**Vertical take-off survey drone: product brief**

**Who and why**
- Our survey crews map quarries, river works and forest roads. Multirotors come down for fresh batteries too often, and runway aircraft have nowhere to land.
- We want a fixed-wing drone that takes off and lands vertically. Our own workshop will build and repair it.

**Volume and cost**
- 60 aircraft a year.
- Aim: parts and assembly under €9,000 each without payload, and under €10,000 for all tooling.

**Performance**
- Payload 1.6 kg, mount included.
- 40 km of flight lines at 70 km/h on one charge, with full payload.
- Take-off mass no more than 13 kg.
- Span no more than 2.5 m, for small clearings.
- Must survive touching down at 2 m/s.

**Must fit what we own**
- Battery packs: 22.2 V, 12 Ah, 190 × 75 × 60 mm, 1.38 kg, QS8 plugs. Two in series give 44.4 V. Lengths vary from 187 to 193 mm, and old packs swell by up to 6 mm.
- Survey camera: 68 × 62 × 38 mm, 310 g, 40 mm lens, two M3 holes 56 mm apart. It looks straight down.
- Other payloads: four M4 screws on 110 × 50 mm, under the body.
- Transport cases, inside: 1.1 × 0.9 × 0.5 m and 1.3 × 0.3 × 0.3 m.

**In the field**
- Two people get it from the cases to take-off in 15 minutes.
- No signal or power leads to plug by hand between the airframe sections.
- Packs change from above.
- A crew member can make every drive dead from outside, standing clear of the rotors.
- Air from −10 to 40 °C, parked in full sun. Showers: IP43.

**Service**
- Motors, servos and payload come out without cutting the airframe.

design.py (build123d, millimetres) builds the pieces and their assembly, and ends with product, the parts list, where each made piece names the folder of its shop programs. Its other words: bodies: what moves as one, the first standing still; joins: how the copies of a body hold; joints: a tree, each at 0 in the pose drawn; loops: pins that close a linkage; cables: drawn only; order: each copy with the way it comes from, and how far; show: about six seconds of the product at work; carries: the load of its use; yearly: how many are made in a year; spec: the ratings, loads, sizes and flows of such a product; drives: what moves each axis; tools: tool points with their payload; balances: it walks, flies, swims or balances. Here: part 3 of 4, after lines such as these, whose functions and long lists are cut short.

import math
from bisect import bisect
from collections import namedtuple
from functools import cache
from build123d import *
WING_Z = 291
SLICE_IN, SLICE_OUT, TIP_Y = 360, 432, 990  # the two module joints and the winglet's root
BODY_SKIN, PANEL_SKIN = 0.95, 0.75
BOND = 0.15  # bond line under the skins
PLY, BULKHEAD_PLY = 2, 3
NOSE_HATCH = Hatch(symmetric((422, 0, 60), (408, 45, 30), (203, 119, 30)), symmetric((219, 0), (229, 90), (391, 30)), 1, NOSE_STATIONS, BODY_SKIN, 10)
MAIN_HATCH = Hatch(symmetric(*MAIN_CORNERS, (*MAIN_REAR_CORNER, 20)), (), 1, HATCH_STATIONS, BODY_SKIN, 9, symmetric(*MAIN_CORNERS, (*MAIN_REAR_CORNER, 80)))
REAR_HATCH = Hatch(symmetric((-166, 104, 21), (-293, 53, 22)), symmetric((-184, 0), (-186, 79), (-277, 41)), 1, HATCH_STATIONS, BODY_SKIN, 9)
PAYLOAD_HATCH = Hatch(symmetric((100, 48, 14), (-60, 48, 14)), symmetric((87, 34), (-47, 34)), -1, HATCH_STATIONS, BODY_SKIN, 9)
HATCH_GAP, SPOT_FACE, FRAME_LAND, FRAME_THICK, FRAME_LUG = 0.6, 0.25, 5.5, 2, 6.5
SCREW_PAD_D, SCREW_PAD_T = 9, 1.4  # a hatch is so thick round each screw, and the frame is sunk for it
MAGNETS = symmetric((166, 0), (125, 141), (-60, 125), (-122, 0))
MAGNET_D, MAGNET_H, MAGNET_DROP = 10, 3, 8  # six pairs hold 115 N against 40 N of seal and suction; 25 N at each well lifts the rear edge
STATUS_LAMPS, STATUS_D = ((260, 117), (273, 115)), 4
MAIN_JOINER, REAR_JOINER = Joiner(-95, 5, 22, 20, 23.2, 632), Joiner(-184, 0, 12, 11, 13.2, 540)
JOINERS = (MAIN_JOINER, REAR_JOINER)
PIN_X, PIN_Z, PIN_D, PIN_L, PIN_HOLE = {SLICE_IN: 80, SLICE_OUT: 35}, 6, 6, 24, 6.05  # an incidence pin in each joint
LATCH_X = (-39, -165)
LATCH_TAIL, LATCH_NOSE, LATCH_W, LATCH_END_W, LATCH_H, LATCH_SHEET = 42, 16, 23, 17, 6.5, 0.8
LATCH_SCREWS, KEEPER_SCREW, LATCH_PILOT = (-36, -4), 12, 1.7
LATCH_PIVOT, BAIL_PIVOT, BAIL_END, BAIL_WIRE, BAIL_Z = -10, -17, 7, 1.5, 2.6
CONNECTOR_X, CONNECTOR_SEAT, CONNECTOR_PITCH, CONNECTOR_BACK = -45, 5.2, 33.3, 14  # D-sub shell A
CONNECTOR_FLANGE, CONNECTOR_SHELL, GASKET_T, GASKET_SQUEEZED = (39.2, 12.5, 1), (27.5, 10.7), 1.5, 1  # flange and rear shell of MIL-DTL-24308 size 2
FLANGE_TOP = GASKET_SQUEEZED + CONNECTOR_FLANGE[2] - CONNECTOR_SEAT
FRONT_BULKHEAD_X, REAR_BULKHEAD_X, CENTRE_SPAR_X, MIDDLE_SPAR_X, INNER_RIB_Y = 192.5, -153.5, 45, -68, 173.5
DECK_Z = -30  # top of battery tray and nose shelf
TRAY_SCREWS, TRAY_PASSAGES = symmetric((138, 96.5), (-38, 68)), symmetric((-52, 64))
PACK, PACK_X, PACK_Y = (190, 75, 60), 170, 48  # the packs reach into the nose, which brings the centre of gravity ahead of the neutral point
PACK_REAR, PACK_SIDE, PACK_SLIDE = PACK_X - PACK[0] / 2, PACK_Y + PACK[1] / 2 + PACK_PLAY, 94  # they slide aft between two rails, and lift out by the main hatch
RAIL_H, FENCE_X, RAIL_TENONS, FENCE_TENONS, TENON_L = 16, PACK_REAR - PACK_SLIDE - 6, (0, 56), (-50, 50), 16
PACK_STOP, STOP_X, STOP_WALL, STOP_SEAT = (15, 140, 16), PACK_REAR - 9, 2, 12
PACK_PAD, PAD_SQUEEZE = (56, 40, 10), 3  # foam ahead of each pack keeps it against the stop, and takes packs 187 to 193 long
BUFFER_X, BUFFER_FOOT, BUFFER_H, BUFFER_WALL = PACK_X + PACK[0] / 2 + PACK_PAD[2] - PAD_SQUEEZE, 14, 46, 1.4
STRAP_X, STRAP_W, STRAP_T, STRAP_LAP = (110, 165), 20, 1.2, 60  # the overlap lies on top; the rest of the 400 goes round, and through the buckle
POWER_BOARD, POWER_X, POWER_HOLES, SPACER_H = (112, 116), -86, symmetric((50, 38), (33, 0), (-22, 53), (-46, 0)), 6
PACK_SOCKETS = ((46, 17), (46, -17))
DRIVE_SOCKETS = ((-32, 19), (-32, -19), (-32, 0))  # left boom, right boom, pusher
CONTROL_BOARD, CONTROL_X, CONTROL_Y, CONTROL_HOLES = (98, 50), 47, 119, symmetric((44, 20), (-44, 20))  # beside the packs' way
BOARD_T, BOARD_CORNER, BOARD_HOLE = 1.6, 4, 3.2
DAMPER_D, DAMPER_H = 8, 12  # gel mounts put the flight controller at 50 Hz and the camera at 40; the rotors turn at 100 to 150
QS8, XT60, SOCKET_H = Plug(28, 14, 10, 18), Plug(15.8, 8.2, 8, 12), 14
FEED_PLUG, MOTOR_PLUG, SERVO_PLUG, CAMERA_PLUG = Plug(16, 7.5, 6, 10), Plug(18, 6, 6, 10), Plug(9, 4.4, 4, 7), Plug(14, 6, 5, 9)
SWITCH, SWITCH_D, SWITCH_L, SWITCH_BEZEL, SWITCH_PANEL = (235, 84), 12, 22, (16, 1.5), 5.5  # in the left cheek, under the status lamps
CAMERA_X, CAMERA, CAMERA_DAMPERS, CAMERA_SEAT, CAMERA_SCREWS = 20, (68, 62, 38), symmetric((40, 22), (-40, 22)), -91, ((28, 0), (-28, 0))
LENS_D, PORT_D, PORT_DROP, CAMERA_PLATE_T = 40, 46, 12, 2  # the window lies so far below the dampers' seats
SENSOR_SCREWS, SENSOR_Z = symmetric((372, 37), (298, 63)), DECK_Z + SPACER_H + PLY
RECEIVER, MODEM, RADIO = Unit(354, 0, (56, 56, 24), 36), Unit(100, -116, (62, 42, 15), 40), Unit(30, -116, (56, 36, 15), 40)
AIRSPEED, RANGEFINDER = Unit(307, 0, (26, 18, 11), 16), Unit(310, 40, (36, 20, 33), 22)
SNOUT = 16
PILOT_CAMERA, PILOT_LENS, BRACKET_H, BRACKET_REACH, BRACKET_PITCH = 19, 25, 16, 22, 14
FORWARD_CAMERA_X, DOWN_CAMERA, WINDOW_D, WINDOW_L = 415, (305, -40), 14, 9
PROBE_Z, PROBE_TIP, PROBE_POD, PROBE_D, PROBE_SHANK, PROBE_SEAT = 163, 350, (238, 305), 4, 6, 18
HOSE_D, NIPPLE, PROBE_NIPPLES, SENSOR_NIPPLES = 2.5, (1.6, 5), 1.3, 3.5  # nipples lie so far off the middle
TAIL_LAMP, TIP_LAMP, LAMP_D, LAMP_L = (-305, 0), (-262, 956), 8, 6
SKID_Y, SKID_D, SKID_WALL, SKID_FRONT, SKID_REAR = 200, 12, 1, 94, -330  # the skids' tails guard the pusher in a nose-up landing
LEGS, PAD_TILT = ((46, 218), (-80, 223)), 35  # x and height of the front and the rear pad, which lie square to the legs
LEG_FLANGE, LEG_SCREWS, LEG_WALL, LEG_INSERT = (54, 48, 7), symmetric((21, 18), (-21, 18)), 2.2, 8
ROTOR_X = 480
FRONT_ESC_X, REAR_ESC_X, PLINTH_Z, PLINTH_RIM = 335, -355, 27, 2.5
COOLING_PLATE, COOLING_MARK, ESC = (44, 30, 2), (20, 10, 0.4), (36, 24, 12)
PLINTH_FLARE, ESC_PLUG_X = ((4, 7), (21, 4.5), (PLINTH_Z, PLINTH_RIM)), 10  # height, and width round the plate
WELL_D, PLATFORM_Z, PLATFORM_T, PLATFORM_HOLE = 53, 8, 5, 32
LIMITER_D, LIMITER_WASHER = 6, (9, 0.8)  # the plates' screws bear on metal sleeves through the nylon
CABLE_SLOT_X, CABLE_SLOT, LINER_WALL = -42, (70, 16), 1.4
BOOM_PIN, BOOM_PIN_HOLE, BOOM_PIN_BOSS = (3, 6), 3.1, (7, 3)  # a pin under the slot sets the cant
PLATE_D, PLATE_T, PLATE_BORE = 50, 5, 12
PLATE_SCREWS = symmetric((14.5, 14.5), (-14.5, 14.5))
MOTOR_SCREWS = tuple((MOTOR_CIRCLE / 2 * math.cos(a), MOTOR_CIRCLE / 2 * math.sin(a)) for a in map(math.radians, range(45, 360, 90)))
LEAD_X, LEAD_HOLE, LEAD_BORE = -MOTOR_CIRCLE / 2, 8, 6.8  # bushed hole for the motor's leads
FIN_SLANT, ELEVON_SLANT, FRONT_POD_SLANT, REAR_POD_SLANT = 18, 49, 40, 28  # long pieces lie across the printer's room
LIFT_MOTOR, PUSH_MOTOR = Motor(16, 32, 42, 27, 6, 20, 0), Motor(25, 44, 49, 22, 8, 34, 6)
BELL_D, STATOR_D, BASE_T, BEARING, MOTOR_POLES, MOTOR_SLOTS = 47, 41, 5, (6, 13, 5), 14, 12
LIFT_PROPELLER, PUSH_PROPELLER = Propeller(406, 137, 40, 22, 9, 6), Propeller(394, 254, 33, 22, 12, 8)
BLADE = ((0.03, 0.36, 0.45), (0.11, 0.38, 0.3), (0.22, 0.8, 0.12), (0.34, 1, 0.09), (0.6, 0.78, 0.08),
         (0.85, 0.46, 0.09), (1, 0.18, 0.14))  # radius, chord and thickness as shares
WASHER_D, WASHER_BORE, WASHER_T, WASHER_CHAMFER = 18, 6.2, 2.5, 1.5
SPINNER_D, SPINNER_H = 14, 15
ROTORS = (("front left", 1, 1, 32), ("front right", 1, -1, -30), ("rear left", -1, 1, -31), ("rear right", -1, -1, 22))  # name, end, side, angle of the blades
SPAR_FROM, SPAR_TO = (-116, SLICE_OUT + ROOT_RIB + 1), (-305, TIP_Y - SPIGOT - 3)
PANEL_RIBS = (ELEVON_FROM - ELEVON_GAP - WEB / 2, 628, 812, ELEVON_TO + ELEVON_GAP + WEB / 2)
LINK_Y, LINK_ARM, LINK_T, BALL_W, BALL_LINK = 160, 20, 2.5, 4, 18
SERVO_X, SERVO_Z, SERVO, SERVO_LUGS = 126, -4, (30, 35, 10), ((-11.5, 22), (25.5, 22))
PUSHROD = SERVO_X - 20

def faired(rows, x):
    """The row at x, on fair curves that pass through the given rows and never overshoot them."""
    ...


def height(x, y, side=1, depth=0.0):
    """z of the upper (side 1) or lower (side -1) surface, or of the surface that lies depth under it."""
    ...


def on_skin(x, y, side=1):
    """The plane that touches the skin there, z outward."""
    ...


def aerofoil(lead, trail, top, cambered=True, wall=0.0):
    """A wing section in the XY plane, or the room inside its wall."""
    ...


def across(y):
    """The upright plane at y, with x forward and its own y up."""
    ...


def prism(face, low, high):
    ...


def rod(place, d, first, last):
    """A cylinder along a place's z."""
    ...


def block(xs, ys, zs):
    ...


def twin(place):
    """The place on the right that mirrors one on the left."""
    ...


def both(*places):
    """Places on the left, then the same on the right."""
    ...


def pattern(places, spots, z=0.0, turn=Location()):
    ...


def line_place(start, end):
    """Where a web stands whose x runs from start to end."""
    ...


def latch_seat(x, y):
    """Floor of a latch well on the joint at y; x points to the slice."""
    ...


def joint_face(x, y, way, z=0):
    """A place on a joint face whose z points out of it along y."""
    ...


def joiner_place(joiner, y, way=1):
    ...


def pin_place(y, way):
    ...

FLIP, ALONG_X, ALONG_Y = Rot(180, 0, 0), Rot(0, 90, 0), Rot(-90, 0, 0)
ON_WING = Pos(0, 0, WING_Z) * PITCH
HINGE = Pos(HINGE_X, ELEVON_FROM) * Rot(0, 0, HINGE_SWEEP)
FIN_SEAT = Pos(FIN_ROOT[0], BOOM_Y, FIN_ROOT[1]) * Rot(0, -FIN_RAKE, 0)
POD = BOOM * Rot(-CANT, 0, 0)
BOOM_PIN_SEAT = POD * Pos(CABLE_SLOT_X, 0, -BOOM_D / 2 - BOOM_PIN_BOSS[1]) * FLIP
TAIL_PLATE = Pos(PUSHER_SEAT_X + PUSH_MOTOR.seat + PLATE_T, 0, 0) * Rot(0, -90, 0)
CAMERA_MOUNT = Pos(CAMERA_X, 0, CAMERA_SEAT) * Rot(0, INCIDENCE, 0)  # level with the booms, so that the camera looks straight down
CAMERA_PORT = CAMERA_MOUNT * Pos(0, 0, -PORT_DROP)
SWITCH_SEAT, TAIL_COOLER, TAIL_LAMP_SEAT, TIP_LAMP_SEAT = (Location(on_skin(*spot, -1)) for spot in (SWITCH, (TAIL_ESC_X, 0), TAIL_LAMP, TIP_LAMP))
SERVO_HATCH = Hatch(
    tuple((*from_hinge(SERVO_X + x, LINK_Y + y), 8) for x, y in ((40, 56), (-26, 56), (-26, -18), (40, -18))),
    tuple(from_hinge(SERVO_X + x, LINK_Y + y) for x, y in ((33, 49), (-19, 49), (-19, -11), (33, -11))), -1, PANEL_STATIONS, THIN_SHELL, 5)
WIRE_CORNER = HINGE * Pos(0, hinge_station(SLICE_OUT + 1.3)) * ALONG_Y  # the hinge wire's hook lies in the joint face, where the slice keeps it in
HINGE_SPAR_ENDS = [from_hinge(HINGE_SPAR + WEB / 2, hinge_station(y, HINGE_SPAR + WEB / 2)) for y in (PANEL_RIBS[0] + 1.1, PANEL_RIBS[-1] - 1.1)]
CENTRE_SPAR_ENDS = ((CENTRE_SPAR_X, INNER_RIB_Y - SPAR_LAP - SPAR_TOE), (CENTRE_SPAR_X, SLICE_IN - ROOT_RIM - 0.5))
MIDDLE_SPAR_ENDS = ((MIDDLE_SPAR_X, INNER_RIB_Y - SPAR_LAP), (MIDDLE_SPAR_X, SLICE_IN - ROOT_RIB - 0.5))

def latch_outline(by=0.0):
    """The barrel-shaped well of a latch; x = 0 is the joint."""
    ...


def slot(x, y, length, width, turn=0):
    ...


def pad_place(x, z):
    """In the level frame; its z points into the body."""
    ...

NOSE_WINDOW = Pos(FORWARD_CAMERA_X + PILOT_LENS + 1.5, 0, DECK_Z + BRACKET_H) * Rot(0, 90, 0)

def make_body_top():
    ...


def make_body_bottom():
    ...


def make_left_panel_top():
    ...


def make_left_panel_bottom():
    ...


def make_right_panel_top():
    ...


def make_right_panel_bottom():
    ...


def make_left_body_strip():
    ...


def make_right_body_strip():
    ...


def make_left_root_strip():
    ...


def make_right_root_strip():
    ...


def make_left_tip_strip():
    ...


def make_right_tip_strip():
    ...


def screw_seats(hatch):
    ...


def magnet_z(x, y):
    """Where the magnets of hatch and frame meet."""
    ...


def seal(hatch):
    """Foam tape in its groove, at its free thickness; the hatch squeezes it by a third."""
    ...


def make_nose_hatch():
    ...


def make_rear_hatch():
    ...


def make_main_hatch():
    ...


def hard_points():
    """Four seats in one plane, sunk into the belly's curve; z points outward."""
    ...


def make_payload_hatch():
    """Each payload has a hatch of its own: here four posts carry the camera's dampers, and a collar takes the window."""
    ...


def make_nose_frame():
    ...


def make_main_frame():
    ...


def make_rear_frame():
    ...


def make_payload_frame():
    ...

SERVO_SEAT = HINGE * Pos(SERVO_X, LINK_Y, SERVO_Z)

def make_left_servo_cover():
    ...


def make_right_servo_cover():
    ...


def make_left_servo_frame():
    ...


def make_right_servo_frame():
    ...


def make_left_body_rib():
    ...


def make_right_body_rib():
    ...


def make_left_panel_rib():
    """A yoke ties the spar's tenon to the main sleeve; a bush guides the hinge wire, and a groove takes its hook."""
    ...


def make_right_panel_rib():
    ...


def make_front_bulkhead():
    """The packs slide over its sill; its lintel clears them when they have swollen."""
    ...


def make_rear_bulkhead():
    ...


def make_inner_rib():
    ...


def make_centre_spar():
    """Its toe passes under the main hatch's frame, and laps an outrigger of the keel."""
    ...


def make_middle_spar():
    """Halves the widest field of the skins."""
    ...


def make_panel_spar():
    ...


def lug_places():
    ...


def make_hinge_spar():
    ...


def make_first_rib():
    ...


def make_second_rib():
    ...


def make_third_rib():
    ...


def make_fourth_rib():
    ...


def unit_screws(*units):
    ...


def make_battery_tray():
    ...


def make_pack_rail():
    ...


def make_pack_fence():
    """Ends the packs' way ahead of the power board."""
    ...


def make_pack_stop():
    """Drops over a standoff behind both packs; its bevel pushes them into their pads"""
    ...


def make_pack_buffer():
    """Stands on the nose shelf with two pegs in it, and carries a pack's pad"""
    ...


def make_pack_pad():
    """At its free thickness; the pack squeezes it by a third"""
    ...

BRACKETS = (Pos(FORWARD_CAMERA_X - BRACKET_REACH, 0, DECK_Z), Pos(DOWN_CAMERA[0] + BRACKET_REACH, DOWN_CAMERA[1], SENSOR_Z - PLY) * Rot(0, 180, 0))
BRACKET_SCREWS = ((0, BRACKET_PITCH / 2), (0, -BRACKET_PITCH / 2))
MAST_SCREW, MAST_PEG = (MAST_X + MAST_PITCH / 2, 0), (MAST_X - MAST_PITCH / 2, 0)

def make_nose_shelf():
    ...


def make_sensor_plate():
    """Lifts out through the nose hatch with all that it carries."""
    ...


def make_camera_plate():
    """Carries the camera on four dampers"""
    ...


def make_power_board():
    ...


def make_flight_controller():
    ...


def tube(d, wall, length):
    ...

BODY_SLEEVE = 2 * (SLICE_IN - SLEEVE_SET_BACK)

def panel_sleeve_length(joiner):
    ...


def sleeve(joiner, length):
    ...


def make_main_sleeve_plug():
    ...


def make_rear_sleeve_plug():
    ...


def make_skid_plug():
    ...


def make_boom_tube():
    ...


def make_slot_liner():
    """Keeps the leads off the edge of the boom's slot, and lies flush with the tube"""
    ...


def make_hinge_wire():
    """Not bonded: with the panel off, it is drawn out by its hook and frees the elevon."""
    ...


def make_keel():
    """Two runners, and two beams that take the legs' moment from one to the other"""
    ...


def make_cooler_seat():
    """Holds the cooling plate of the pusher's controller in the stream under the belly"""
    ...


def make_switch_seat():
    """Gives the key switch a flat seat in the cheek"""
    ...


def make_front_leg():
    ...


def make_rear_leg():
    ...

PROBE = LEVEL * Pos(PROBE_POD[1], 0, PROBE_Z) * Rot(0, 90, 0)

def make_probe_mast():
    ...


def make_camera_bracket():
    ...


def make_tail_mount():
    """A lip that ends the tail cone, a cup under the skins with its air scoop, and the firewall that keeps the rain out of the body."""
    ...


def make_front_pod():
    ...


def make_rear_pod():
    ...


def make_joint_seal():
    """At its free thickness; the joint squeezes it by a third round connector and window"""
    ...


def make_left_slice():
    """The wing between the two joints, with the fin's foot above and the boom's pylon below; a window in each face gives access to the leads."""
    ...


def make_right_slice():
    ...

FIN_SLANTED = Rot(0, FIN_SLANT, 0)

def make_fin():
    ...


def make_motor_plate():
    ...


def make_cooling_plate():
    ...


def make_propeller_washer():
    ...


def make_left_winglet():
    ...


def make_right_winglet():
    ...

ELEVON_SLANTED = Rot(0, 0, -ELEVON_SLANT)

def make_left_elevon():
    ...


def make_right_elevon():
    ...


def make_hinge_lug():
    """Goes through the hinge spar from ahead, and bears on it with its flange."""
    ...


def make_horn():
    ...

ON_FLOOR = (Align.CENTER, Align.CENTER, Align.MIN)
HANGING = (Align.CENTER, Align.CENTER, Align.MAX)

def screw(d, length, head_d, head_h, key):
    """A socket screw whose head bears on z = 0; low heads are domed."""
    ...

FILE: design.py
def cap_screw(d, length):
    return screw(d, length, *{2: (3.8, 2, 1.5), 3: (5.5, 3, 2.5), 4: (7, 4, 3)}[d])


def button_screw(length):
    return screw(3, length, 5.7, 1.65, 2)

@cache
def tapping_screw(d, length):
    head_d, head_h = {2.2: (4.2, 1.8), 2.9: (5.5, 2.4)}[d]
    with BuildPart() as pan:
        with BuildSketch(Plane.XZ):
            Polygon((0, -length), (0.1 * d, -length), (d / 2, 0.8 * d - length), (d / 2, 0), (head_d / 2, 0),
                    (head_d / 2, 0.6 * head_h), (head_d / 3, head_h), (0, head_h), align=None)
        revolve(axis=Axis.Z)
        with Locations((0, 0, head_h)):
            for turn in (0, 90):
                Box(head_d / 2, d / 5, head_h, rotation=(0, 0, turn), mode=Mode.SUBTRACT)
    return pan.part


@cache
def lock_nut(d):
    flats, hexagon, high = {3: (5.5, 2.4, 4), 8: (13, 6.8, 9.2)}[d]
    with BuildPart() as nut:
        with BuildSketch():
            RegularPolygon(flats / 2, 6, major_radius=False)
        extrude(amount=hexagon)
        with Locations((0, 0, hexagon)):
            Cone(0.47 * flats, 0.4 * flats, high - hexagon, align=ON_FLOOR)
        Hole(d / 2)
    return nut.part


def spinner_nut():
    with BuildPart() as nut:
        with BuildSketch(Plane.XZ):
            with BuildLine():
                Polyline((0, SPINNER_H), (0, 0), (SPINNER_D / 2, 0), (SPINNER_D / 2, 5))
                Spline((SPINNER_D / 2, 5), (0, SPINNER_H), tangents=((0, 1), (-1, 0.3)))
            make_face()
        revolve(axis=Axis.Z)
        with GridLocations(SPINNER_D + 2, 0, 2, 1):
            Box(3, SPINNER_D, SPINNER_H, align=ON_FLOOR, mode=Mode.SUBTRACT)
        Cylinder(LIFT_MOTOR.shaft / 2, 10, align=ON_FLOOR, mode=Mode.SUBTRACT)
    return nut.part


def thumb_screw():
    """Its knurl is not drawn"""
    with BuildPart() as bolt:
        add([rod(Location(), 3, -10, 0), rod(Location(), 6, 0, 5), rod(Location(), 12, 5, 7.5)])
        chamfer(bolt.edges().group_by(SortBy.LENGTH)[-1], 0.3)
    return bolt.part


def dowel(d, length):
    with BuildPart() as pin:
        Cylinder(d / 2, length, align=(Align.CENTER, Align.CENTER, Align.MIN))
        chamfer(pin.edges().filter_by(GeomType.CIRCLE), d / 10)
    return pin.part


def insert(d, length):
    with BuildPart() as bush:
        Cylinder(d / 2 + 0.5, length, align=HANGING)
        Hole(d / 2)
    return bush.part


def round_block(d, high):
    with BuildPart() as piece:
        Cylinder(d / 2, high, align=ON_FLOOR)
        chamfer(piece.edges().filter_by(GeomType.CIRCLE), 0.2)
    return piece.part


def stud_mount(hexagon, high, stud):
    """A spacer or a gel mount: an M3 stud below, a tapped hole above."""
    with BuildPart() as mount:
        with BuildSketch():
            RegularPolygon(2.75, 6, major_radius=False) if hexagon else Circle(DAMPER_D / 2)
        extrude(amount=high)
        with Locations((0, 0, high)):
            Hole(1.5, 5)
        Cylinder(1.5, stud, align=HANGING)
    return mount.part


def motor_base(motor):
    """Foot and bearing tube; the mounting face is z = 0."""
    top = motor.top - 4
    with BuildPart() as base:
        Cylinder(BELL_D / 2 - 0.5, BASE_T, align=ON_FLOOR)
        Cylinder(9, top, align=ON_FLOOR)
        with Locations((LEAD_X, 0)):
            Cylinder(LEAD_BORE / 2, 3 * BASE_T, mode=Mode.SUBTRACT)
        add([rod(p, 3, -1, BASE_T + 1) for p in pattern([Location()], MOTOR_SCREWS)], mode=Mode.SUBTRACT)
        add([rod(Location(), *cut) for cut in ((9, 0, top), (BEARING[1], 0, 3 + BEARING[2]), (BEARING[1], top - BEARING[2], top))], mode=Mode.SUBTRACT)
    return base.part


def motor_stator(motor):
    low = BASE_T + 2
    with BuildPart() as stator:
        add([rod(Location(), STATOR_D, low + 3, low + 3 + motor.stack), rod(Location(), STATOR_D - 3, low, low + 6 + motor.stack)])
        Hole(9)
        with PolarLocations(STATOR_D * 0.42, MOTOR_SLOTS):
            Box(STATOR_D * 0.28, 1.6, 4 * motor.seat, mode=Mode.SUBTRACT)
    return stator.part


def motor_magnets(motor):
    with BuildPart() as ring:
        with BuildSketch(Plane.XY.offset(BASE_T + 5)):
            Circle(BELL_D / 2 - 1)
            Circle(STATOR_D / 2 + 0.3, mode=Mode.SUBTRACT)
            with PolarLocations(STATOR_D / 2, MOTOR_POLES):
                Rectangle(3, 2, mode=Mode.SUBTRACT)
        extrude(amount=motor.stack)
    return ring.part


def motor_bell(motor):
    """Bell with its shaft, the circlip under the lower bearing, and the propeller's collar and stud; a vented one takes air in under its skirt."""
    r, top, shaft, skirt = BELL_D / 2, motor.top, BEARING[0] / 2 - 0.01, BASE_T + (4 if motor.vents else 1)
    collar, end = motor.collar / 2, motor.seat + motor.stud
    with BuildPart() as bell:
        with BuildSketch(Plane.XZ):
            Polygon((0, 1), (shaft, 1), (shaft, 2.2), (4.2, 2.2), (4.2, 2.95), (shaft, 2.95),
                    (shaft, top - 3.95), (4.2, top - 3.95), (4.2, top - 2), (r - 2.5, top - 2.6),
                    (r - 1, top - 4), (r - 1, skirt), (r, skirt), (r, top - 2.5), (r - 2, top - 0.6),
                    (collar, top), (collar, motor.seat - 1), (collar - 1, motor.seat), (motor.shaft / 2, motor.seat),
                    (motor.shaft / 2, end - 0.6), (motor.shaft / 2 - 0.6, end), (0, end), align=None)
        revolve(axis=Axis.Z)
        fillet([edge for edge in bell.edges().filter_by(GeomType.CIRCLE) if edge.radius > r - 2.1 and edge.arc_center.Z > top - 2.55], 2)
        if motor.vents:
            with Locations((0, 0, top)), PolarLocations(15.5, motor.vents):
                Cylinder(4, 8, mode=Mode.SUBTRACT)
    return bell.part


def bearing_seats(motor):
    return 3, motor.top - 4 - BEARING[2]


def motor_bearing():
    return tube(BEARING[1], (BEARING[1] - BEARING[0]) / 2, BEARING[2])


def propeller(sizes, hand):
    """Two twisted blades along x; hand 1 turns anticlockwise seen from above, and lifts along z."""
    sections = []
    for share in (0.03, 0.07, 0.11, 0.16, 0.22, 0.28, 0.35, 0.45, 0.58, 0.72, 0.85, 0.94, 1):
        radius = share * sizes.diameter / 2
        chord, thick = faired(BLADE, share)
        chord *= sizes.chord
        angle = math.degrees(math.atan(sizes.pitch / (2 * math.pi * radius))) * min(1, (share / 0.25) ** 1.5)
        plane = Plane((radius, 0, sizes.hub_h / 2), x_dir=(0, hand, 0), z_dir=(hand, 0, 0))
        lead = min(0.5 * chord, 4 + 0.18 * chord)
        sections.append(plane * (Rot(0, 0, angle) * aerofoil(lead, lead - chord, 0.6 * thick * chord)))
    blade = Solid.make_loft(sections)
    with BuildPart() as prop:
        Cylinder(sizes.hub_d / 2, sizes.hub_h, align=ON_FLOOR)
        with PolarLocations(0, 2):
            add(blade)
        Hole(sizes.bore / 2 + 0.03)
    return prop.part


def boxed(size, pitch=0, radius=2.0):
    """A closed unit standing on z = 0, with two tapped holes along x."""
    with BuildPart() as case:
        Box(*size, align=ON_FLOOR)
        fillet(case.edges().filter_by(Axis.Z), radius)
        chamfer(case.edges().group_by(Axis.Z)[-1], min(radius / 2, 3))
        if pitch:
            with GridLocations(pitch, 0, 2, 1):
                Cylinder(1.5, 6, align=ON_FLOOR, mode=Mode.SUBTRACT)
    return case.part


ESC_SOCKETS = [Pos(x, 0) * Rot(0, 0, 90) * FLIP for x in (-ESC_PLUG_X, ESC_PLUG_X)]  # supply and signal; motor
SERVO_SOCKET = Location(Plane((SERVO[0] - 8, 11, 0), x_dir=(0, 1, 0), z_dir=(1, 0, 0)))
CAMERA_SOCKET = Location(Plane((-CAMERA[0] / 2, 0, 21), x_dir=(0, 1, 0), z_dir=(-1, 0, 0)))


def keyed_outline(size, by=0.0):
    x, y, key = size.long / 2 + by, size.wide / 2 + by, 0.3 * (size.wide + by)
    return Face(Wire.make_polygon([(-x, -y), (x - key, -y), (x, key - y), (x, y - key), (x - key, y), (-x, y)]))


def socket_room(place, size):
    return place * prism(keyed_outline(size, -0.9), -size.deep, 1)


def board_socket(size):
    with BuildPart() as socket:
        extrude(keyed_outline(size), SOCKET_H)
        add(socket_room(Pos(0, 0, SOCKET_H), size), mode=Mode.SUBTRACT)
    return socket.part


def keyed_plug(size):
    """Its shoulder is z = 0; its nose is a little tight, for the sprung contacts that hold it"""
    with BuildPart() as plug_body:
        add([prism(keyed_outline(size, -0.885), -size.deep, 0), prism(keyed_outline(size), 0, size.grip)])
    return plug_body.part


def make_speed_controller():
    with BuildPart() as unit:
        add(boxed(ESC))
        add([socket_room(place, size) for place, size in zip(ESC_SOCKETS, (FEED_PLUG, MOTOR_PLUG))], mode=Mode.SUBTRACT)
    return unit.part


def make_pitot_probe():
    """Total pressure enters at its tip and static pressure by a ring of holes; each has a nipple behind the shank."""
    length = PROBE_TIP - PROBE_POD[1]
    with BuildPart() as probe:
        add([rod(Location(), PROBE_SHANK, -PROBE_SEAT, 0), rod(Location(), PROBE_D, 0, length)])
        fillet(probe.edges().sort_by(Axis.Z)[-1], 1)
        add([rod(Pos(s * PROBE_NIPPLES, 0, -PROBE_SEAT), NIPPLE[0], -NIPPLE[1], 0) for s in (1, -1)])
        add([rod(Location(), 1.5, length - 12, length), *(rod(Pos(0, 0, length - 6 * PROBE_D) * Rot(0, 0, turn) * ALONG_X, 0.8, 1, 3)
                                                          for turn in range(0, 360, 90))], mode=Mode.SUBTRACT)
    return probe.part


def make_air_data_sensor():
    with BuildPart() as unit:
        add(boxed(AIRSPEED.size, AIRSPEED.pitch))
        add([rod(Pos(-AIRSPEED.size[0] / 2, s * SENSOR_NIPPLES, 6) * ALONG_X, NIPPLE[0], -NIPPLE[1], 0) for s in (1, -1)])
    return unit.part


def make_rangefinder():
    with BuildPart() as unit:
        add(boxed(RANGEFINDER.size, RANGEFINDER.pitch))
        extrude(Pos(0, 0, RANGEFINDER.size[2]) * slot(0, 0, RANGEFINDER.size[0] - 2.6, RANGEFINDER.size[1] - 2.6), SNOUT, dir=(0, 0, 1))
        with Locations((-7, 0, RANGEFINDER.size[2] + SNOUT), (7, 0, RANGEFINDER.size[2] + SNOUT)):
            Hole(5.5, 1)
    return unit.part


def make_pilot_camera():
    """Looks along x; the origin lies between its two side screws."""
    with BuildPart() as camera:
        Box(20, PILOT_CAMERA, PILOT_CAMERA)
        fillet(camera.edges().filter_by(Axis.X), 2)
        add(rod(Rot(0, 90, 0), 13, 0, PILOT_LENS))
        add([rod(Rot(turn, 0, 0), 2, PILOT_CAMERA / 2 - 4, PILOT_CAMERA) for turn in (90, -90)], mode=Mode.SUBTRACT)
    return camera.part


def make_survey_camera():
    with BuildPart() as camera:
        add(boxed(CAMERA, 2 * CAMERA_SCREWS[0][0], 4))
        Cylinder(LENS_D / 2, 18, align=HANGING)
        with Locations((0, 0, -18)):
            Cylinder(LENS_D / 2 - 6, 2, mode=Mode.SUBTRACT)
        add(socket_room(CAMERA_SOCKET, CAMERA_PLUG), mode=Mode.SUBTRACT)
    return camera.part


def make_battery():
    with BuildPart() as pack:
        Box(*PACK, align=ON_FLOOR)
        fillet(pack.edges(), 5)
    return pack.part


def make_strap():
    """Its buckle is not drawn"""
    with BuildPart() as strap:
        with BuildSketch(Plane.YZ):
            with Locations((0, PACK[2] + STRAP_T)):
                Rectangle(STRAP_LAP, 2 * STRAP_T)
            with Locations((0, (PACK[2] - PLY) / 2)):
                RectangleRounded(PACK[1] + 2 * STRAP_T, PACK[2] + PLY + 2 * STRAP_T, STRAP_T + 0.1)
                RectangleRounded(PACK[1], PACK[2] + PLY, 0.1, mode=Mode.SUBTRACT)
        extrude(amount=STRAP_W / 2, both=True)
    return strap.part


def connector_flange():
    with BuildSketch() as flange:
        RectangleRounded(*CONNECTOR_FLANGE[:2], 1)
        with GridLocations(CONNECTOR_PITCH, 0, 2, 1):
            Circle(3.05 / 2, mode=Mode.SUBTRACT)
    return flange.face()


def connector(male):
    """One half of a blind-mate D-sub; the joint is z = 0."""
    with BuildPart() as half:
        add(prism(connector_flange(), FLANGE_TOP - CONNECTOR_FLANGE[2], FLANGE_TOP))
        add(block(*((-side / 2, side / 2) for side in CONNECTOR_SHELL), (-CONNECTOR_BACK, FLANGE_TOP)))
        with BuildSketch(Plane.XY.offset(FLANGE_TOP)):
            RectangleRounded(*((26, 9.2, 2.6) if male else (24.8, 8, 2)))
            if male:
                RectangleRounded(25, 8.2, 2.1, mode=Mode.SUBTRACT)
        extrude(amount=-2 * FLANGE_TOP - 0.2)
    return half.part


def make_connector_gasket():
    """At its free thickness; the flange squeezes it by a third."""
    with BuildPart() as gasket:
        with BuildSketch(Plane.XY.offset(-CONNECTOR_SEAT)):
            add(connector_flange())
            Rectangle(*(side + 0.1 for side in CONNECTOR_SHELL), mode=Mode.SUBTRACT)
        extrude(amount=GASKET_T)
    return gasket.part


def latch_tray(first, last):
    with BuildPart() as tray:
        extrude(latch_outline(-0.2), LATCH_H)
        add([prism(latch_outline(-0.2 - LATCH_SHEET), LATCH_SHEET, 9), block((first - 60, first), (-20, 20), (-1, 9)),
             block((last, last + 60), (-20, 20), (-1, 9))], mode=Mode.SUBTRACT)
    return tray.part


def make_latch_base():
    with BuildPart() as base:
        add(latch_tray(-LATCH_TAIL, -1))
        add([block((LATCH_PIVOT - 2, LATCH_PIVOT + 2), (-3.9, 3.9), (0, 5.4)), rod(Pos(LATCH_PIVOT, 0, 3.8) * Rot(90, 0, 0), 1.6, -5, 5)])
        with Locations(*((x, 0) for x in LATCH_SCREWS)):
            Hole(1.2)
    return base.part


def make_latch_lever():
    with BuildPart() as lever:
        add(block((-31, LATCH_PIVOT + 2.8), (-5, 5), (1.2, LATCH_H)))
        fillet(lever.edges().filter_by(Axis.X).group_by(Axis.Z)[-1], 1)
        add([block((-32, 0), (-4.1, 4.1), (0, LATCH_H - LATCH_SHEET)), block((-32, -23), (-6, 6), (0, LATCH_H - 1.8))], mode=Mode.SUBTRACT)
        add([rod(Pos(x, 0, z) * Rot(90, 0, 0), d, -6, 6) for x, z, d in ((LATCH_PIVOT, 3.8, 1.6), (BAIL_PIVOT, BAIL_Z, BAIL_WIRE))], mode=Mode.SUBTRACT)
    return lever.part


def make_latch_bail():
    """Its pivot lies under the lever's, past dead centre."""
    with BuildPart() as bail:
        with BuildLine(Plane.XY.offset(BAIL_Z)):
            path = FilletPolyline((BAIL_PIVOT, -1), (BAIL_PIVOT, -7), (BAIL_END, -7), (BAIL_END, 7), (BAIL_PIVOT, 7), (BAIL_PIVOT, 1), radius=1.5)
        with BuildSketch(Plane((BAIL_PIVOT, -1, BAIL_Z), z_dir=(0, 1, 0))):
            Circle(BAIL_WIRE / 2)
        sweep()
    return bail.part


def make_latch_keeper():
    face = BAIL_END - BAIL_WIRE / 2
    with BuildPart() as keeper:
        add(latch_tray(0.2, LATCH_NOSE))
        with BuildSketch(Plane.XZ):
            Polygon((face - 2, 0), (face, 0), (face, BAIL_Z + 0.9), (face + 0.5, BAIL_Z + 1.4), (face + 0.5, BAIL_Z + 2.4), (face - 2, BAIL_Z + 2.4), align=None)
        extrude(amount=4, both=True)
        with Locations((KEEPER_SCREW, 0)):
            Hole(1.2)
    return keeper.part


def make_servo():
    """The output's axis is y; the case lies outboard of the arm."""
    wide, long, thick = SERVO
    with BuildPart() as case:
        add(block((-8, wide - 8), (4, 4 + long), (-thick / 2, thick / 2)))
        fillet(case.edges().filter_by(Axis.Y), 1)
        with BuildSketch():
            with Locations((wide / 2 - 8, SERVO_LUGS[0][1])):
                SlotOverall(wide + 13, 7)
            with Locations(*SERVO_LUGS):
                Circle(1.2, mode=Mode.SUBTRACT)
        extrude(amount=0.75, both=True)
        add([rod(ALONG_Y, 5.1, 3, 9), socket_room(SERVO_SOCKET, SERVO_PLUG)], mode=Mode.SUBTRACT)
    return case.part


def make_servo_arm():
    with BuildPart() as arm:
        with BuildSketch(Plane.XZ):
            with Locations((0, -LINK_ARM / 2)):
                SlotCenterToCenter(LINK_ARM, 7, rotation=90)
            with Locations((0, -LINK_ARM)):
                Circle(1, mode=Mode.SUBTRACT)
        extrude(amount=LINK_T / 2, both=True)
        add(rod(Rot(-90, 0, 0), 5, 0, 9))
    return arm.part


def make_link_ball():
    with BuildPart() as ball:
        Sphere(2.5)
        Cylinder(1.7, BALL_W)
        Box(6, 6, BALL_W, mode=Mode.INTERSECT)
        Hole(1.05)
    return ball.part


def make_ball_link():
    """Its shank points along x."""
    with BuildPart() as link:
        Cylinder(4, 2.6)
        add([block((0, 8), (-2, 2), (-1.3, 1.3)), rod(Rot(0, 90, 0), 4.6, 7, BALL_LINK)])
        Sphere(2.55, mode=Mode.SUBTRACT)
        add(rod(Rot(0, 90, 0), 2.5, BALL_LINK - 9, BALL_LINK), mode=Mode.SUBTRACT)
    return link.part


def make_pushrod():
    with BuildPart() as studding:
        Cylinder(1.25, PUSHROD, align=HANGING)
    return studding.part


def joiner_tube(joiner):
    return tube(joiner.d, (joiner.d - joiner.bore) / 2, 2 * joiner.reach)


def lamp(d, grip=0.0):
    """Its dome bears on the skin at z = 0; with a grip it snaps in behind the skin."""
    with BuildPart() as light:
        with Locations((0, 0, BOND)):
            Cylinder(0.7 * d, 0.3 * d, align=ON_FLOOR)
            Cylinder(d / 2 - 0.12, LAMP_L + BOND, align=HANGING)
        fillet(light.edges().sort_by(Axis.Z)[-1], 0.25 * d)
        if grip:
            with Locations((0, 0, -grip)):
                Cone(d / 2 - 0.2, d / 2 + 0.35, 2, align=HANGING)
    return light.part


def make_arming_switch():
    """Its bezel bears on z = 0; the key comes out in both positions."""
    with BuildPart() as switch:
        Cylinder(SWITCH_BEZEL[0] / 2, SWITCH_BEZEL[1], align=ON_FLOOR)
        chamfer(switch.edges().sort_by(Axis.Z)[-1], 0.6)
        Cylinder(SWITCH_D / 2, SWITCH_L, align=HANGING)
        Box(6, 1.4, 8, mode=Mode.SUBTRACT)
    return switch.part


def make_switch_nut():
    with BuildPart() as nut:
        with BuildSketch():
            RegularPolygon(9, 6, major_radius=False)
            Circle(SWITCH_D / 2, mode=Mode.SUBTRACT)
        extrude(amount=6)
    return nut.part


# ---- Where the copies stand; left before right, front before rear

def on_wing(*places):
    return [ON_WING * place for place in places]


def on_hinge(place):
    return both(ON_WING * HINGE * place)


def sides(*places):
    return both(*on_wing(*places))


def spots(points, z, x=0, turn=Location(), y=0):
    return pattern([ON_WING * Pos(x, y)], points, z, turn)


SEALED_HATCHES = (NOSE_HATCH, REAR_HATCH, PAYLOAD_HATCH)
HATCH_SEATS = [*on_wing(*(seat for hatch in SEALED_HATCHES for seat in screw_seats(hatch))), *sides(*screw_seats(SERVO_HATCH))]
MAGNET_SEATS = on_wing(*(Pos(x, y, magnet_z(x, y)) for x, y in MAGNETS))
LEG_SEATS = both(*pattern([pad_place(x, z) for x, z in LEGS], LEG_SCREWS, 0, FLIP))
SKID_AXES = both(Pos(0, SKID_Y, SKID_D / 2 + 1.5) * ALONG_X)
LATCHES = sides(*(latch_seat(x, y) for y in (SLICE_IN, SLICE_OUT) for x in LATCH_X))
SOCKETS, PINS = (sides(*(joint_face(CONNECTOR_X, y, way) for y in (SLICE_IN, SLICE_OUT))) for way in (1, -1))
CONNECTOR_SCREWS = pattern(SOCKETS + PINS, ((CONNECTOR_PITCH / 2, 0), (-CONNECTOR_PITCH / 2, 0)), FLANGE_TOP)
INCIDENCE_PINS = sides(pin_place(SLICE_IN, -1), pin_place(SLICE_OUT, 1))
JOINT_SEALS = on_wing(*(Location(across(side * y + (GASKET_SQUEEZED - GASKET_T if side * way < 0 else -GASKET_SQUEEZED)))
                        for side in (1, -1) for y, way in ((SLICE_IN, -1), (SLICE_OUT, 1))))
POWER_SEAT, CONTROL_SEAT = on_wing(Pos(POWER_X, 0, DECK_Z + SPACER_H), Pos(CONTROL_X, CONTROL_Y, DECK_Z + DAMPER_H))
PACK_PLUGS, DRIVE_PLUGS = (pattern([POWER_SEAT], points, BOARD_T + SOCKET_H, Rot(0, 0, turn)) for points, turn in ((PACK_SOCKETS, 90), (DRIVE_SOCKETS, 0)))
SPACERS = [*spots(POWER_HOLES, DECK_Z, POWER_X), *spots([(STOP_X, 0), *SENSOR_SCREWS], DECK_Z)]
BOARD_DAMPERS = spots(CONTROL_HOLES, DECK_Z, CONTROL_X, y=CONTROL_Y)
SENSOR_SEAT = ON_WING * Pos(0, 0, SENSOR_Z)
BUFFERS = sides(Pos(BUFFER_X, PACK_Y, DECK_Z))
BOARD_SCREWS = [*pattern([POWER_SEAT], POWER_HOLES, BOARD_T), *pattern([CONTROL_SEAT], CONTROL_HOLES, BOARD_T), *pattern([SENSOR_SEAT], SENSOR_SCREWS)]
UNIT_SCREWS = [*spots(unit_screws(MODEM, RADIO), DECK_Z - PLY, 0, FLIP), *pattern([SENSOR_SEAT], unit_screws(RECEIVER, AIRSPEED), -PLY, FLIP),
               *pattern([SENSOR_SEAT], unit_screws(RANGEFINDER))]
PILOT_CAMERAS = on_wing(BRACKETS[0] * Pos(BRACKET_REACH, 0, BRACKET_H), BRACKETS[1] * Pos(BRACKET_REACH, 0, BRACKET_H) * Rot(0, -90, 0))
DOWN_WINDOW = Pos(*DOWN_CAMERA, height(*DOWN_CAMERA, -1) + WINDOW_L - 2.5) * FLIP
CAMERA_SEATS = pattern([ON_WING * CAMERA_MOUNT], CAMERA_DAMPERS)
PLATES = [*(side(POD * Pos(end * ROTOR_X, 0, PLATFORM_Z) * Rot(0, 0, 90 - 90 * end)) for end in (1, -1) for side in (Location, twin)), ON_WING * TAIL_PLATE]
MOTORS = [plate * Pos(0, 0, PLATE_T) for plate in PLATES]
BELLS = [motor * Rot(0, 0, angle) for motor, angle in zip(MOTORS, (*(rotor[3] for rotor in ROTORS), 1))]
HUBS = [bell * Pos(0, 0, motor.seat) for bell, motor in zip(BELLS, (*[LIFT_MOTOR] * 4, PUSH_MOTOR))]
PUSHER = HUBS[4] * Pos(0, 0, PUSH_PROPELLER.hub_h) * FLIP  # the propeller faces its motor, so that it thrusts forward
COOLERS = [*(side(POD * Pos(x, 0, PLINTH_Z + 0.2) * Rot(0, 0, turn)) for x, turn in ((FRONT_ESC_X, 0), (REAR_ESC_X, 180)) for side in (Location, twin)),
           ON_WING * TAIL_COOLER * Pos(0, 0, 0.2) * Rot(0, 0, 180)]  # x points to the motor
CONTROLLERS = [cooler * Pos(0, 0, -COOLING_PLATE[2] - ESC[2]) for cooler in COOLERS]
PLATE_SEATS = pattern(PLATES, PLATE_SCREWS, -PLATFORM_T, FLIP)
SERVOS = sides(SERVO_SEAT)
SERVO_CASES = [place * turn for place, turn in zip(SERVOS, (Location(), FLIP))]
CAMERA_PLACE = ON_WING * CAMERA_MOUNT * Pos(0, 0, DAMPER_H + CAMERA_PLATE_T)
BALL_Y = LINK_Y - (LINK_T + BALL_W) / 2
ARM_BALL, HORN_BALL = Vector(SERVO_X, BALL_Y, SERVO_Z - LINK_ARM), Vector(0, BALL_Y, -LINK_ARM)
BALLS = [place for ball in (ARM_BALL, HORN_BALL) for place in on_hinge(Pos(ball) * Rot(90, 0, 0))]
LINKS = [place for a, b in ((ARM_BALL, HORN_BALL), (HORN_BALL, ARM_BALL)) for place in on_hinge(Location(Plane(a, x_dir=b - a, z_dir=(0, 1, 0))))]
LAMP_SEATS = [*sides(TIP_LAMP_SEAT), ON_WING * TAIL_LAMP_SEAT]

if __name__ == "__main__":
    inner_rib, centre_spar, middle_spar, panel_spar, hinge_spar = make_inner_rib(), make_centre_spar(), make_middle_spar(), make_panel_spar(), make_hinge_spar()
    first_rib, second_rib, third_rib, fourth_rib = make_first_rib(), make_second_rib(), make_third_rib(), make_fourth_rib()
    front_leg, rear_leg, skid, skid_plug = make_front_leg(), make_rear_leg(), tube(SKID_D, SKID_WALL, SKID_FRONT - SKID_REAR), make_skid_plug()
    main_panel_sleeve, rear_panel_sleeve = (sleeve(joiner, panel_sleeve_length(joiner)) for joiner in JOINERS)
    main_plug, rear_plug, pack_buffer, pack_pad = make_main_sleeve_plug(), make_rear_sleeve_plug(), make_pack_buffer(), make_pack_pad()
    boom_tube, front_pod, rear_pod, fin = make_boom_tube(), make_front_pod(), make_rear_pod(), make_fin()
    motor_plate, cooling_plate, propeller_washer, bracket = make_motor_plate(), make_cooling_plate(), make_propeller_washer(), make_camera_bracket()
    hinge_lug, hinge_wire, horn = make_hinge_lug(), make_hinge_wire(), make_horn()
    lift_base, lift_stator, lift_bell, lift_magnets = (part(LIFT_MOTOR) for part in (motor_base, motor_stator, motor_bell, motor_magnets))
    bearing, controller, clockwise, anticlockwise = motor_bearing(), make_speed_controller(), propeller(LIFT_PROPELLER, -1), propeller(LIFT_PROPELLER, 1)
    latch_base, latch_lever, latch_bail, latch_keeper = make_latch_base(), make_latch_lever(), make_latch_bail(), make_latch_keeper()
    servo, servo_arm, link_ball, ball_link, pushrod = make_servo(), make_servo_arm(), make_link_ball(), make_ball_link(), make_pushrod()
    battery, strap, pilot_camera, pilot_window, magnet = make_battery(), make_strap(), make_pilot_camera(), round_block(WINDOW_D - 0.1,
        WINDOW_L), round_block(MAGNET_D, MAGNET_H)
    socket_half, pin_half, gasket = connector(False), connector(True), make_connector_gasket()
    pack_socket, drive_socket = board_socket(QS8), board_socket(XT60)
    pack_plug, drive_plug, feed_plug, motor_plug, servo_plug = map(keyed_plug, (QS8, XT60, FEED_PLUG, MOTOR_PLUG, SERVO_PLUG))
    pack_rail, joint_seal, slot_liner, incidence_pin, boom_pin = make_pack_rail(), make_joint_seal(), make_slot_liner(), dowel(PIN_D, PIN_L), dowel(*BOOM_PIN)
    leg_insert, leg_washer, spinner = insert(4, LEG_INSERT), tube(9, 2.35, 0.8), spinner_nut()
    limiter, limiter_washer = tube(LIMITER_D, 1.4, PLATFORM_T), tube(LIMITER_WASHER[0], 2.9, LIMITER_WASHER[1])
    spacer, board_damper, camera_damper = stud_mount(True, SPACER_H, 8), stud_mount(False, DAMPER_H, 8), stud_mount(False, DAMPER_H, 4.5)
    small_insert, large_insert, washer, tip_lamp, status_lamp = insert(3, 4), insert(4, 6), tube(7, 1.9, 0.5), lamp(LAMP_D), lamp(STATUS_D, BODY_SKIN + BOND)
    lead_bush = tube(LEAD_HOLE - 0.1, (LEAD_HOLE - 0.1 - LEAD_BORE) / 2, PLATE_T)
    assembly = Compound(children=[
        ON_WING * make_body_bottom(),  # Body bottom-1
        ON_WING * make_body_top(),  # Body top-1
        ON_WING * make_left_body_strip(),  # Left body strip-1
        ON_WING * make_right_body_strip(),  # Right body strip-1
        ON_WING * make_nose_hatch(),  # Nose hatch-1
        ON_WING * make_main_hatch(),  # Main hatch-1
        ON_WING * make_rear_hatch(),  # Rear hatch-1
        ON_WING * make_payload_hatch(),  # Payload hatch-1
        ON_WING * make_nose_frame(),  # Nose frame-1
        ON_WING * make_main_frame(),  # Main frame-1
        ON_WING * make_rear_frame(),  # Rear frame-1
        ON_WING * make_payload_frame(),  # Payload frame-1
        ON_WING * seal(NOSE_HATCH),  # Nose seal-1
        ON_WING * seal(MAIN_HATCH),  # Main seal-1
        ON_WING * seal(REAR_HATCH),  # Rear seal-1
        ON_WING * seal(PAYLOAD_HATCH),  # Payload seal-1
        *[seat * Pos(0, 0, -SCREW_PAD_T - BOND) * small_insert for seat in HATCH_SEATS],  # Hatch insert
        *[seat * Pos(0, 0, -SPOT_FACE) * washer for seat in HATCH_SEATS],  # Hatch washer
        *[seat * Pos(0, 0, 0.5 - SPOT_FACE) * button_screw(6) for seat in HATCH_SEATS],  # Hatch screw
        *[seat * Pos(0, 0, z) * magnet for z in (-MAGNET_H, 0) for seat in MAGNET_SEATS],  # Magnet
        ON_WING * Pos(FRONT_BULKHEAD_X, 0) * Rot(0, 0, 90) * make_front_bulkhead(),  # Front bulkhead-1
        ON_WING * Pos(REAR_BULKHEAD_X, 0) * Rot(0, 0, 90) * make_rear_bulkhead(),  # Rear bulkhead-1
        *[place * inner_rib for place in sides(Pos(0, INNER_RIB_Y))],  # Inner rib

        *[place * centre_spar for place in sides(line_place(*CENTRE_SPAR_ENDS))],  # Centre spar
        *[place * middle_spar for place in sides(line_place(*MIDDLE_SPAR_ENDS))],  # Middle spar
        ON_WING * make_left_body_rib(),  # Left body rib-1
        ON_WING * make_right_body_rib(),  # Right body rib-1
        ON_WING * make_keel(),  # Keel-1
        ON_WING * make_tail_mount(),  # Tail mount-1
        ON_WING * joiner_place(MAIN_JOINER, -BODY_SLEEVE / 2) * sleeve(MAIN_JOINER, BODY_SLEEVE),  # Main sleeve-1
        ON_WING * joiner_place(REAR_JOINER, -BODY_SLEEVE / 2) * sleeve(REAR_JOINER, BODY_SLEEVE),  # Rear sleeve-1
        ON_WING * joiner_place(MAIN_JOINER, -MAIN_JOINER.reach) * joiner_tube(MAIN_JOINER),  # Main joiner-1
        ON_WING * joiner_place(REAR_JOINER, -REAR_JOINER.reach) * joiner_tube(REAR_JOINER),  # Rear joiner-1
        *[Pos(LEGS[0][0], 0) * Rot(0, 0, turn) * front_leg for turn in (0, 180)],  # Front leg
        *[Pos(LEGS[1][0], 0) * Rot(0, 0, turn) * rear_leg for turn in (0, 180)],  # Rear leg
        *[place * Pos(0, 0, SKID_REAR) * skid for place in SKID_AXES],  # Skid
        *[place * end * skid_plug for place in SKID_AXES for end in (Pos(0, 0, SKID_FRONT), Pos(0, 0, SKID_REAR) * FLIP)],  # Skid plug
        *[seat * leg_insert for seat in LEG_SEATS],  # Leg insert
        *[seat * Pos(0, 0, LEG_FLANGE[2]) * leg_washer for seat in LEG_SEATS],  # Leg washer
        *[seat * Pos(0, 0, LEG_FLANGE[2] + 0.8) * cap_screw(4, 16) for seat in LEG_SEATS],  # Leg screw
        ON_WING * Pos(0, 0, DECK_Z) * make_battery_tray(),  # Battery tray-1
        *[place * pack_rail for place in sides(Pos(0, PACK_SIDE + PLY / 2, DECK_Z))],  # Pack rail
        ON_WING * Pos(FENCE_X, 0, DECK_Z) * Rot(0, 0, 90) * make_pack_fence(),  # Pack fence-1
        ON_WING * Pos(STOP_X, 0, DECK_Z) * make_pack_stop(),  # Pack stop-1
        ON_WING * Pos(STOP_X, 0, DECK_Z + STOP_SEAT) * thumb_screw(),  # Stop screw-1
        *[place * pack_buffer for place in BUFFERS],  # Pack buffer
        *[place * Pos(0, 0, BUFFER_H - PACK_PAD[1] / 2 - 1) * ALONG_X * pack_pad for place in BUFFERS],  # Pack pad
        *[place * small_insert for place in spots(TRAY_SCREWS, DECK_Z - PLY)],  # Tray insert
        *[place * button_screw(6) for place in spots(TRAY_SCREWS, DECK_Z)],  # Tray screw
        *[place * battery for place in sides(Pos(PACK_X, PACK_Y, DECK_Z))],  # Battery
        *[place * strap for place in sides(*(Pos(x, PACK_Y, DECK_Z) for x in STRAP_X))],  # Strap
        POWER_SEAT * make_power_board(),  # Power board-1
        CONTROL_SEAT * make_flight_controller(),  # Flight controller-1
        *[place * spacer for place in SPACERS],  # Spacer
        *[place * board_damper for place in BOARD_DAMPERS],  # Board damper
        *[place * Pos(0, 0, -PLY) * FLIP * lock_nut(3) for place in BOARD_DAMPERS + SPACERS],  # Board nut
        *[place * button_screw(6) for place in BOARD_SCREWS],  # Board screw
        *[place * Pos(0, 0, -SOCKET_H) * pack_socket for place in PACK_PLUGS],  # Pack socket
        *[place * pack_plug for place in PACK_PLUGS],  # Pack plug
        *[place * Pos(0, 0, -SOCKET_H) * drive_socket for place in DRIVE_PLUGS],  # Drive socket
        *[place * drive_plug for place in DRIVE_PLUGS],  # Drive plug
        ON_WING * make_switch_seat(),  # Switch seat-1
        ON_WING * SWITCH_SEAT * Pos(0, 0, -SWITCH_BEZEL[1]) * make_arming_switch(),  # Arming switch-1
        ON_WING * SWITCH_SEAT * Pos(0, 0, -SWITCH_PANEL) * FLIP * make_switch_nut(),  # Switch nut-1
        ON_WING * Pos(0, 0, DECK_Z) * make_nose_shelf(),  # Nose shelf-1
        SENSOR_SEAT * make_sensor_plate(),  # Sensor plate-1
        SENSOR_SEAT * Pos(RECEIVER.x, RECEIVER.y) * boxed(RECEIVER.size, RECEIVER.pitch, 8),  # Satellite receiver-1
        ON_WING * Pos(MODEM.x, MODEM.y, DECK_Z) * boxed(MODEM.size, MODEM.pitch),  # Modem-1
        ON_WING * Pos(RADIO.x, RADIO.y, DECK_Z) * boxed(RADIO.size, RADIO.pitch),  # Radio-1
        SENSOR_SEAT * Pos(AIRSPEED.x, AIRSPEED.y) * make_air_data_sensor(),  # Airspeed sensor-1
        SENSOR_SEAT * Pos(RANGEFINDER.x, RANGEFINDER.y, -PLY) * FLIP * make_rangefinder(),  # Rangefinder-1
        *[place * button_screw(6) for place in UNIT_SCREWS],  # Unit screw
        *[place * bracket for place in on_wing(*BRACKETS)],  # Camera bracket
        *[place * tapping_screw(2.9, 9.5) for place in pattern(on_wing(*BRACKETS), BRACKET_SCREWS, -PLY, FLIP)],  # Bracket screw
        *[place * pilot_camera for place in PILOT_CAMERAS],  # Pilot camera
        *[place * Rot(turn, 0, 0) * Pos(0, 0, PILOT_CAMERA / 2 + 2) * cap_screw(2, 5) for place in PILOT_CAMERAS for turn in (90, -90)],  # Pilot camera screw
        *[place * pilot_window for place in on_wing(NOSE_WINDOW, DOWN_WINDOW)],  # Pilot window
        ON_WING * make_probe_mast(),  # Probe mast-1
        ON_WING * Pos(*MAST_SCREW, DECK_Z) * tapping_screw(2.9, 9.5),  # Mast screw-1
        ON_WING * PROBE * make_pitot_probe(),  # Pitot probe-1
        CAMERA_PLACE * make_camera_plate(),  # Camera plate-1
        CAMERA_PLACE * make_survey_camera(),  # Survey camera-1
        CAMERA_PLACE * CAMERA_SOCKET * keyed_plug(CAMERA_PLUG),  # Camera plug-1
        *[place * large_insert for place in on_wing(*hard_points())],  # Payload insert
        ON_WING * CAMERA_PORT * round_block(PORT_D, 2),  # Camera window-1
        *[place * small_insert for place in CAMERA_SEATS],  # Camera insert
        *[place * camera_damper for place in CAMERA_SEATS],  # Camera damper
        *[place * button_screw(6) for place in pattern([CAMERA_PLACE], CAMERA_DAMPERS) + pattern([CAMERA_PLACE], CAMERA_SCREWS, -CAMERA_PLATE_T, FLIP)],  # Camera screw
        ON_WING * make_cooler_seat(),  # Cooler seat-1
        LAMP_SEATS[0] * tip_lamp,  # Red lamp-1
        LAMP_SEATS[1] * tip_lamp,  # Green lamp-1
        LAMP_SEATS[2] * lamp(LAMP_D, BODY_SKIN + 2 * BOND),  # White lamp-1
        *[ON_WING * Location(on_skin(x, y)) * status_lamp for x, y in STATUS_LAMPS],  # Status lamp
        *[place * socket_half for place in SOCKETS],  # Joint socket
        *[place * pin_half for place in PINS],  # Joint plug
        *[place * gasket for place in SOCKETS + PINS],  # Connector gasket
        *[place * tapping_screw(2.2, 6.5) for place in CONNECTOR_SCREWS],  # Connector screw
        *[place * joint_seal for place in JOINT_SEALS],  # Joint seal
        *[place * Pos(0, 0, -PIN_L / 2) * incidence_pin for place in INCIDENCE_PINS],  # Incidence pin
        *[place * latch_base for place in LATCHES],  # Latch base
        *[place * latch_lever for place in LATCHES],  # Latch lever
        *[place * latch_bail for place in LATCHES],  # Latch bail
        *[place * latch_keeper for place in LATCHES],  # Latch keeper
        *[place * tapping_screw(2.2, 6.5) for place in pattern(LATCHES, [(x, 0) for x in (*LATCH_SCREWS, KEEPER_SCREW)], LATCH_SHEET)],  # Latch screw
        ON_WING * make_left_slice(),  # Left slice-1
        ON_WING * make_right_slice(),  # Right slice-1
        *[place * FIN_SLANTED.inverse() * fin for place in sides(FIN_SEAT)],  # Fin
        *[place * boom_tube for place in both(POD)],  # Boom tube
        *[place * slot_liner for place in both(POD * Pos(CABLE_SLOT_X, 0))],  # Slot liner
        *[place * boom_pin for place in both(BOOM_PIN_SEAT * Pos(0, 0, -BOOM_PIN[1]))],  # Boom pin
        *[place * Rot(0, 0, -FRONT_POD_SLANT) * front_pod for place in both(POD)],  # Front pod
        *[place * Rot(0, 0, -REAR_POD_SLANT) * rear_pod for place in both(POD)],  # Rear pod
        *[place * cooling_plate for place in COOLERS],  # Cooling plate
        *[place * controller for place in CONTROLLERS],  # Speed controller
        *[place * ESC_SOCKETS[0] * feed_plug for place in CONTROLLERS],  # Controller plug
        *[place * ESC_SOCKETS[1] * motor_plug for place in CONTROLLERS],  # Motor plug
        *[place * motor_plate for place in PLATES],  # Motor plate
        *[place * Pos(LEAD_X, 0) * lead_bush for place in PLATES],  # Lead bush
        *[seat * FLIP * limiter for seat in PLATE_SEATS],  # Plate sleeve
        *[seat * limiter_washer for seat in PLATE_SEATS],  # Plate washer
        *[seat * Pos(0, 0, LIMITER_WASHER[1]) * cap_screw(3, 10) for seat in PLATE_SEATS],  # Plate screw
        *[place * cap_screw(3, 10) for place in pattern(PLATES, MOTOR_SCREWS, 0, FLIP)],  # Motor screw
        *[place * lift_base for place in MOTORS[:4]],  # Lift motor base
        *[place * lift_stator for place in MOTORS[:4]],  # Lift stator
        *[place * Pos(0, 0, z) * bearing for place in MOTORS[:4] for z in bearing_seats(LIFT_MOTOR)],  # Lift bearing
        *[place * lift_bell for place in BELLS[:4]],  # Lift bell
        *[place * lift_magnets for place in BELLS[:4]],  # Lift magnets
        *[place * clockwise for place in (HUBS[0], HUBS[3])],  # Clockwise propeller
        *[place * anticlockwise for place in HUBS[1:3]],  # Anticlockwise propeller
        *[place * Pos(0, 0, LIFT_PROPELLER.hub_h) * propeller_washer for place in HUBS[:4]],  # Propeller washer
        *[place * Pos(0, 0, LIFT_PROPELLER.hub_h + WASHER_T) * spinner for place in HUBS[:4]],  # Propeller nut
        MOTORS[4] * motor_base(PUSH_MOTOR),  # Pusher motor base-1
        MOTORS[4] * motor_stator(PUSH_MOTOR),  # Pusher stator-1
        *[MOTORS[4] * Pos(0, 0, z) * bearing for z in bearing_seats(PUSH_MOTOR)],  # Pusher bearing
        BELLS[4] * motor_bell(PUSH_MOTOR),  # Pusher bell-1
        BELLS[4] * motor_magnets(PUSH_MOTOR),  # Pusher magnets-1
        PUSHER * propeller(PUSH_PROPELLER, 1),  # Pusher propeller-1
        HUBS[4] * Pos(0, 0, PUSH_PROPELLER.hub_h) * tube(16, 3.8, 1.6),  # Pusher washer-1
        HUBS[4] * Pos(0, 0, PUSH_PROPELLER.hub_h + 1.6) * lock_nut(8),  # Pusher nut-1
        Pos(0, 0, WING_Z) * make_left_panel_bottom(),  # Left panel bottom-1
        Pos(0, 0, WING_Z) * make_left_panel_top(),  # Left panel top-1
        Pos(0, 0, WING_Z) * make_right_panel_bottom(),  # Right panel bottom-1
        Pos(0, 0, WING_Z) * make_right_panel_top(),  # Right panel top-1
        ON_WING * make_left_panel_rib(),  # Left panel rib-1
        ON_WING * make_right_panel_rib(),  # Right panel rib-1
        ON_WING * make_left_root_strip(),  # Left root strip-1
        ON_WING * make_right_root_strip(),  # Right root strip-1
        ON_WING * make_left_tip_strip(),  # Left tip strip-1
        ON_WING * make_right_tip_strip(),  # Right tip strip-1
        ON_WING * make_left_winglet(),  # Left winglet-1
        ON_WING * make_right_winglet(),  # Right winglet-1
        *[place * panel_spar for place in sides(line_place(SPAR_FROM, SPAR_TO))],  # Panel spar
        *[place * hinge_spar for place in sides(line_place(*HINGE_SPAR_ENDS))],  # Hinge spar
        *[place * first_rib for place in sides(Pos(0, PANEL_RIBS[0]))],  # First rib
        *[place * second_rib for place in sides(Pos(0, PANEL_RIBS[1]))],  # Second rib
        *[place * third_rib for place in sides(Pos(0, PANEL_RIBS[2]))],  # Third rib
        *[place * fourth_rib for place in sides(Pos(0, PANEL_RIBS[3]))],  # Fourth rib
        *[place * main_panel_sleeve for place in sides(joiner_place(MAIN_JOINER, SLICE_OUT + 0.5))],  # Main panel sleeve
        *[place * rear_panel_sleeve for place in sides(joiner_place(REAR_JOINER, SLICE_OUT + 0.5))],  # Rear panel sleeve
        *[place * main_plug for place in sides(joiner_place(MAIN_JOINER, SLICE_OUT + 0.5 + panel_sleeve_length(MAIN_JOINER)))],  # Main sleeve plug
        *[place * rear_plug for place in sides(joiner_place(REAR_JOINER, SLICE_OUT + 0.5 + panel_sleeve_length(REAR_JOINER)))],  # Rear sleeve plug
        *[place * hinge_lug for place in sides(*lug_places())],  # Hinge lug
        *[place * hinge_wire for place in sides(WIRE_CORNER)],  # Hinge wire
        on_hinge(ELEVON_SLANTED.inverse())[0] * make_left_elevon(),  # Left elevon-1
        on_hinge(ELEVON_SLANTED.inverse())[1] * make_right_elevon(),  # Right elevon-1
        *[place * horn for place in on_hinge(Pos(0, LINK_Y))],  # Horn
        ON_WING * make_left_servo_frame(),  # Left servo frame-1
        ON_WING * make_right_servo_frame(),  # Right servo frame-1
        ON_WING * make_left_servo_cover(),  # Left servo cover-1
        ON_WING * make_right_servo_cover(),  # Right servo cover-1
        *[place * servo for place in SERVO_CASES],  # Servo
        *[place * SERVO_SOCKET * servo_plug for place in SERVO_CASES],  # Servo plug
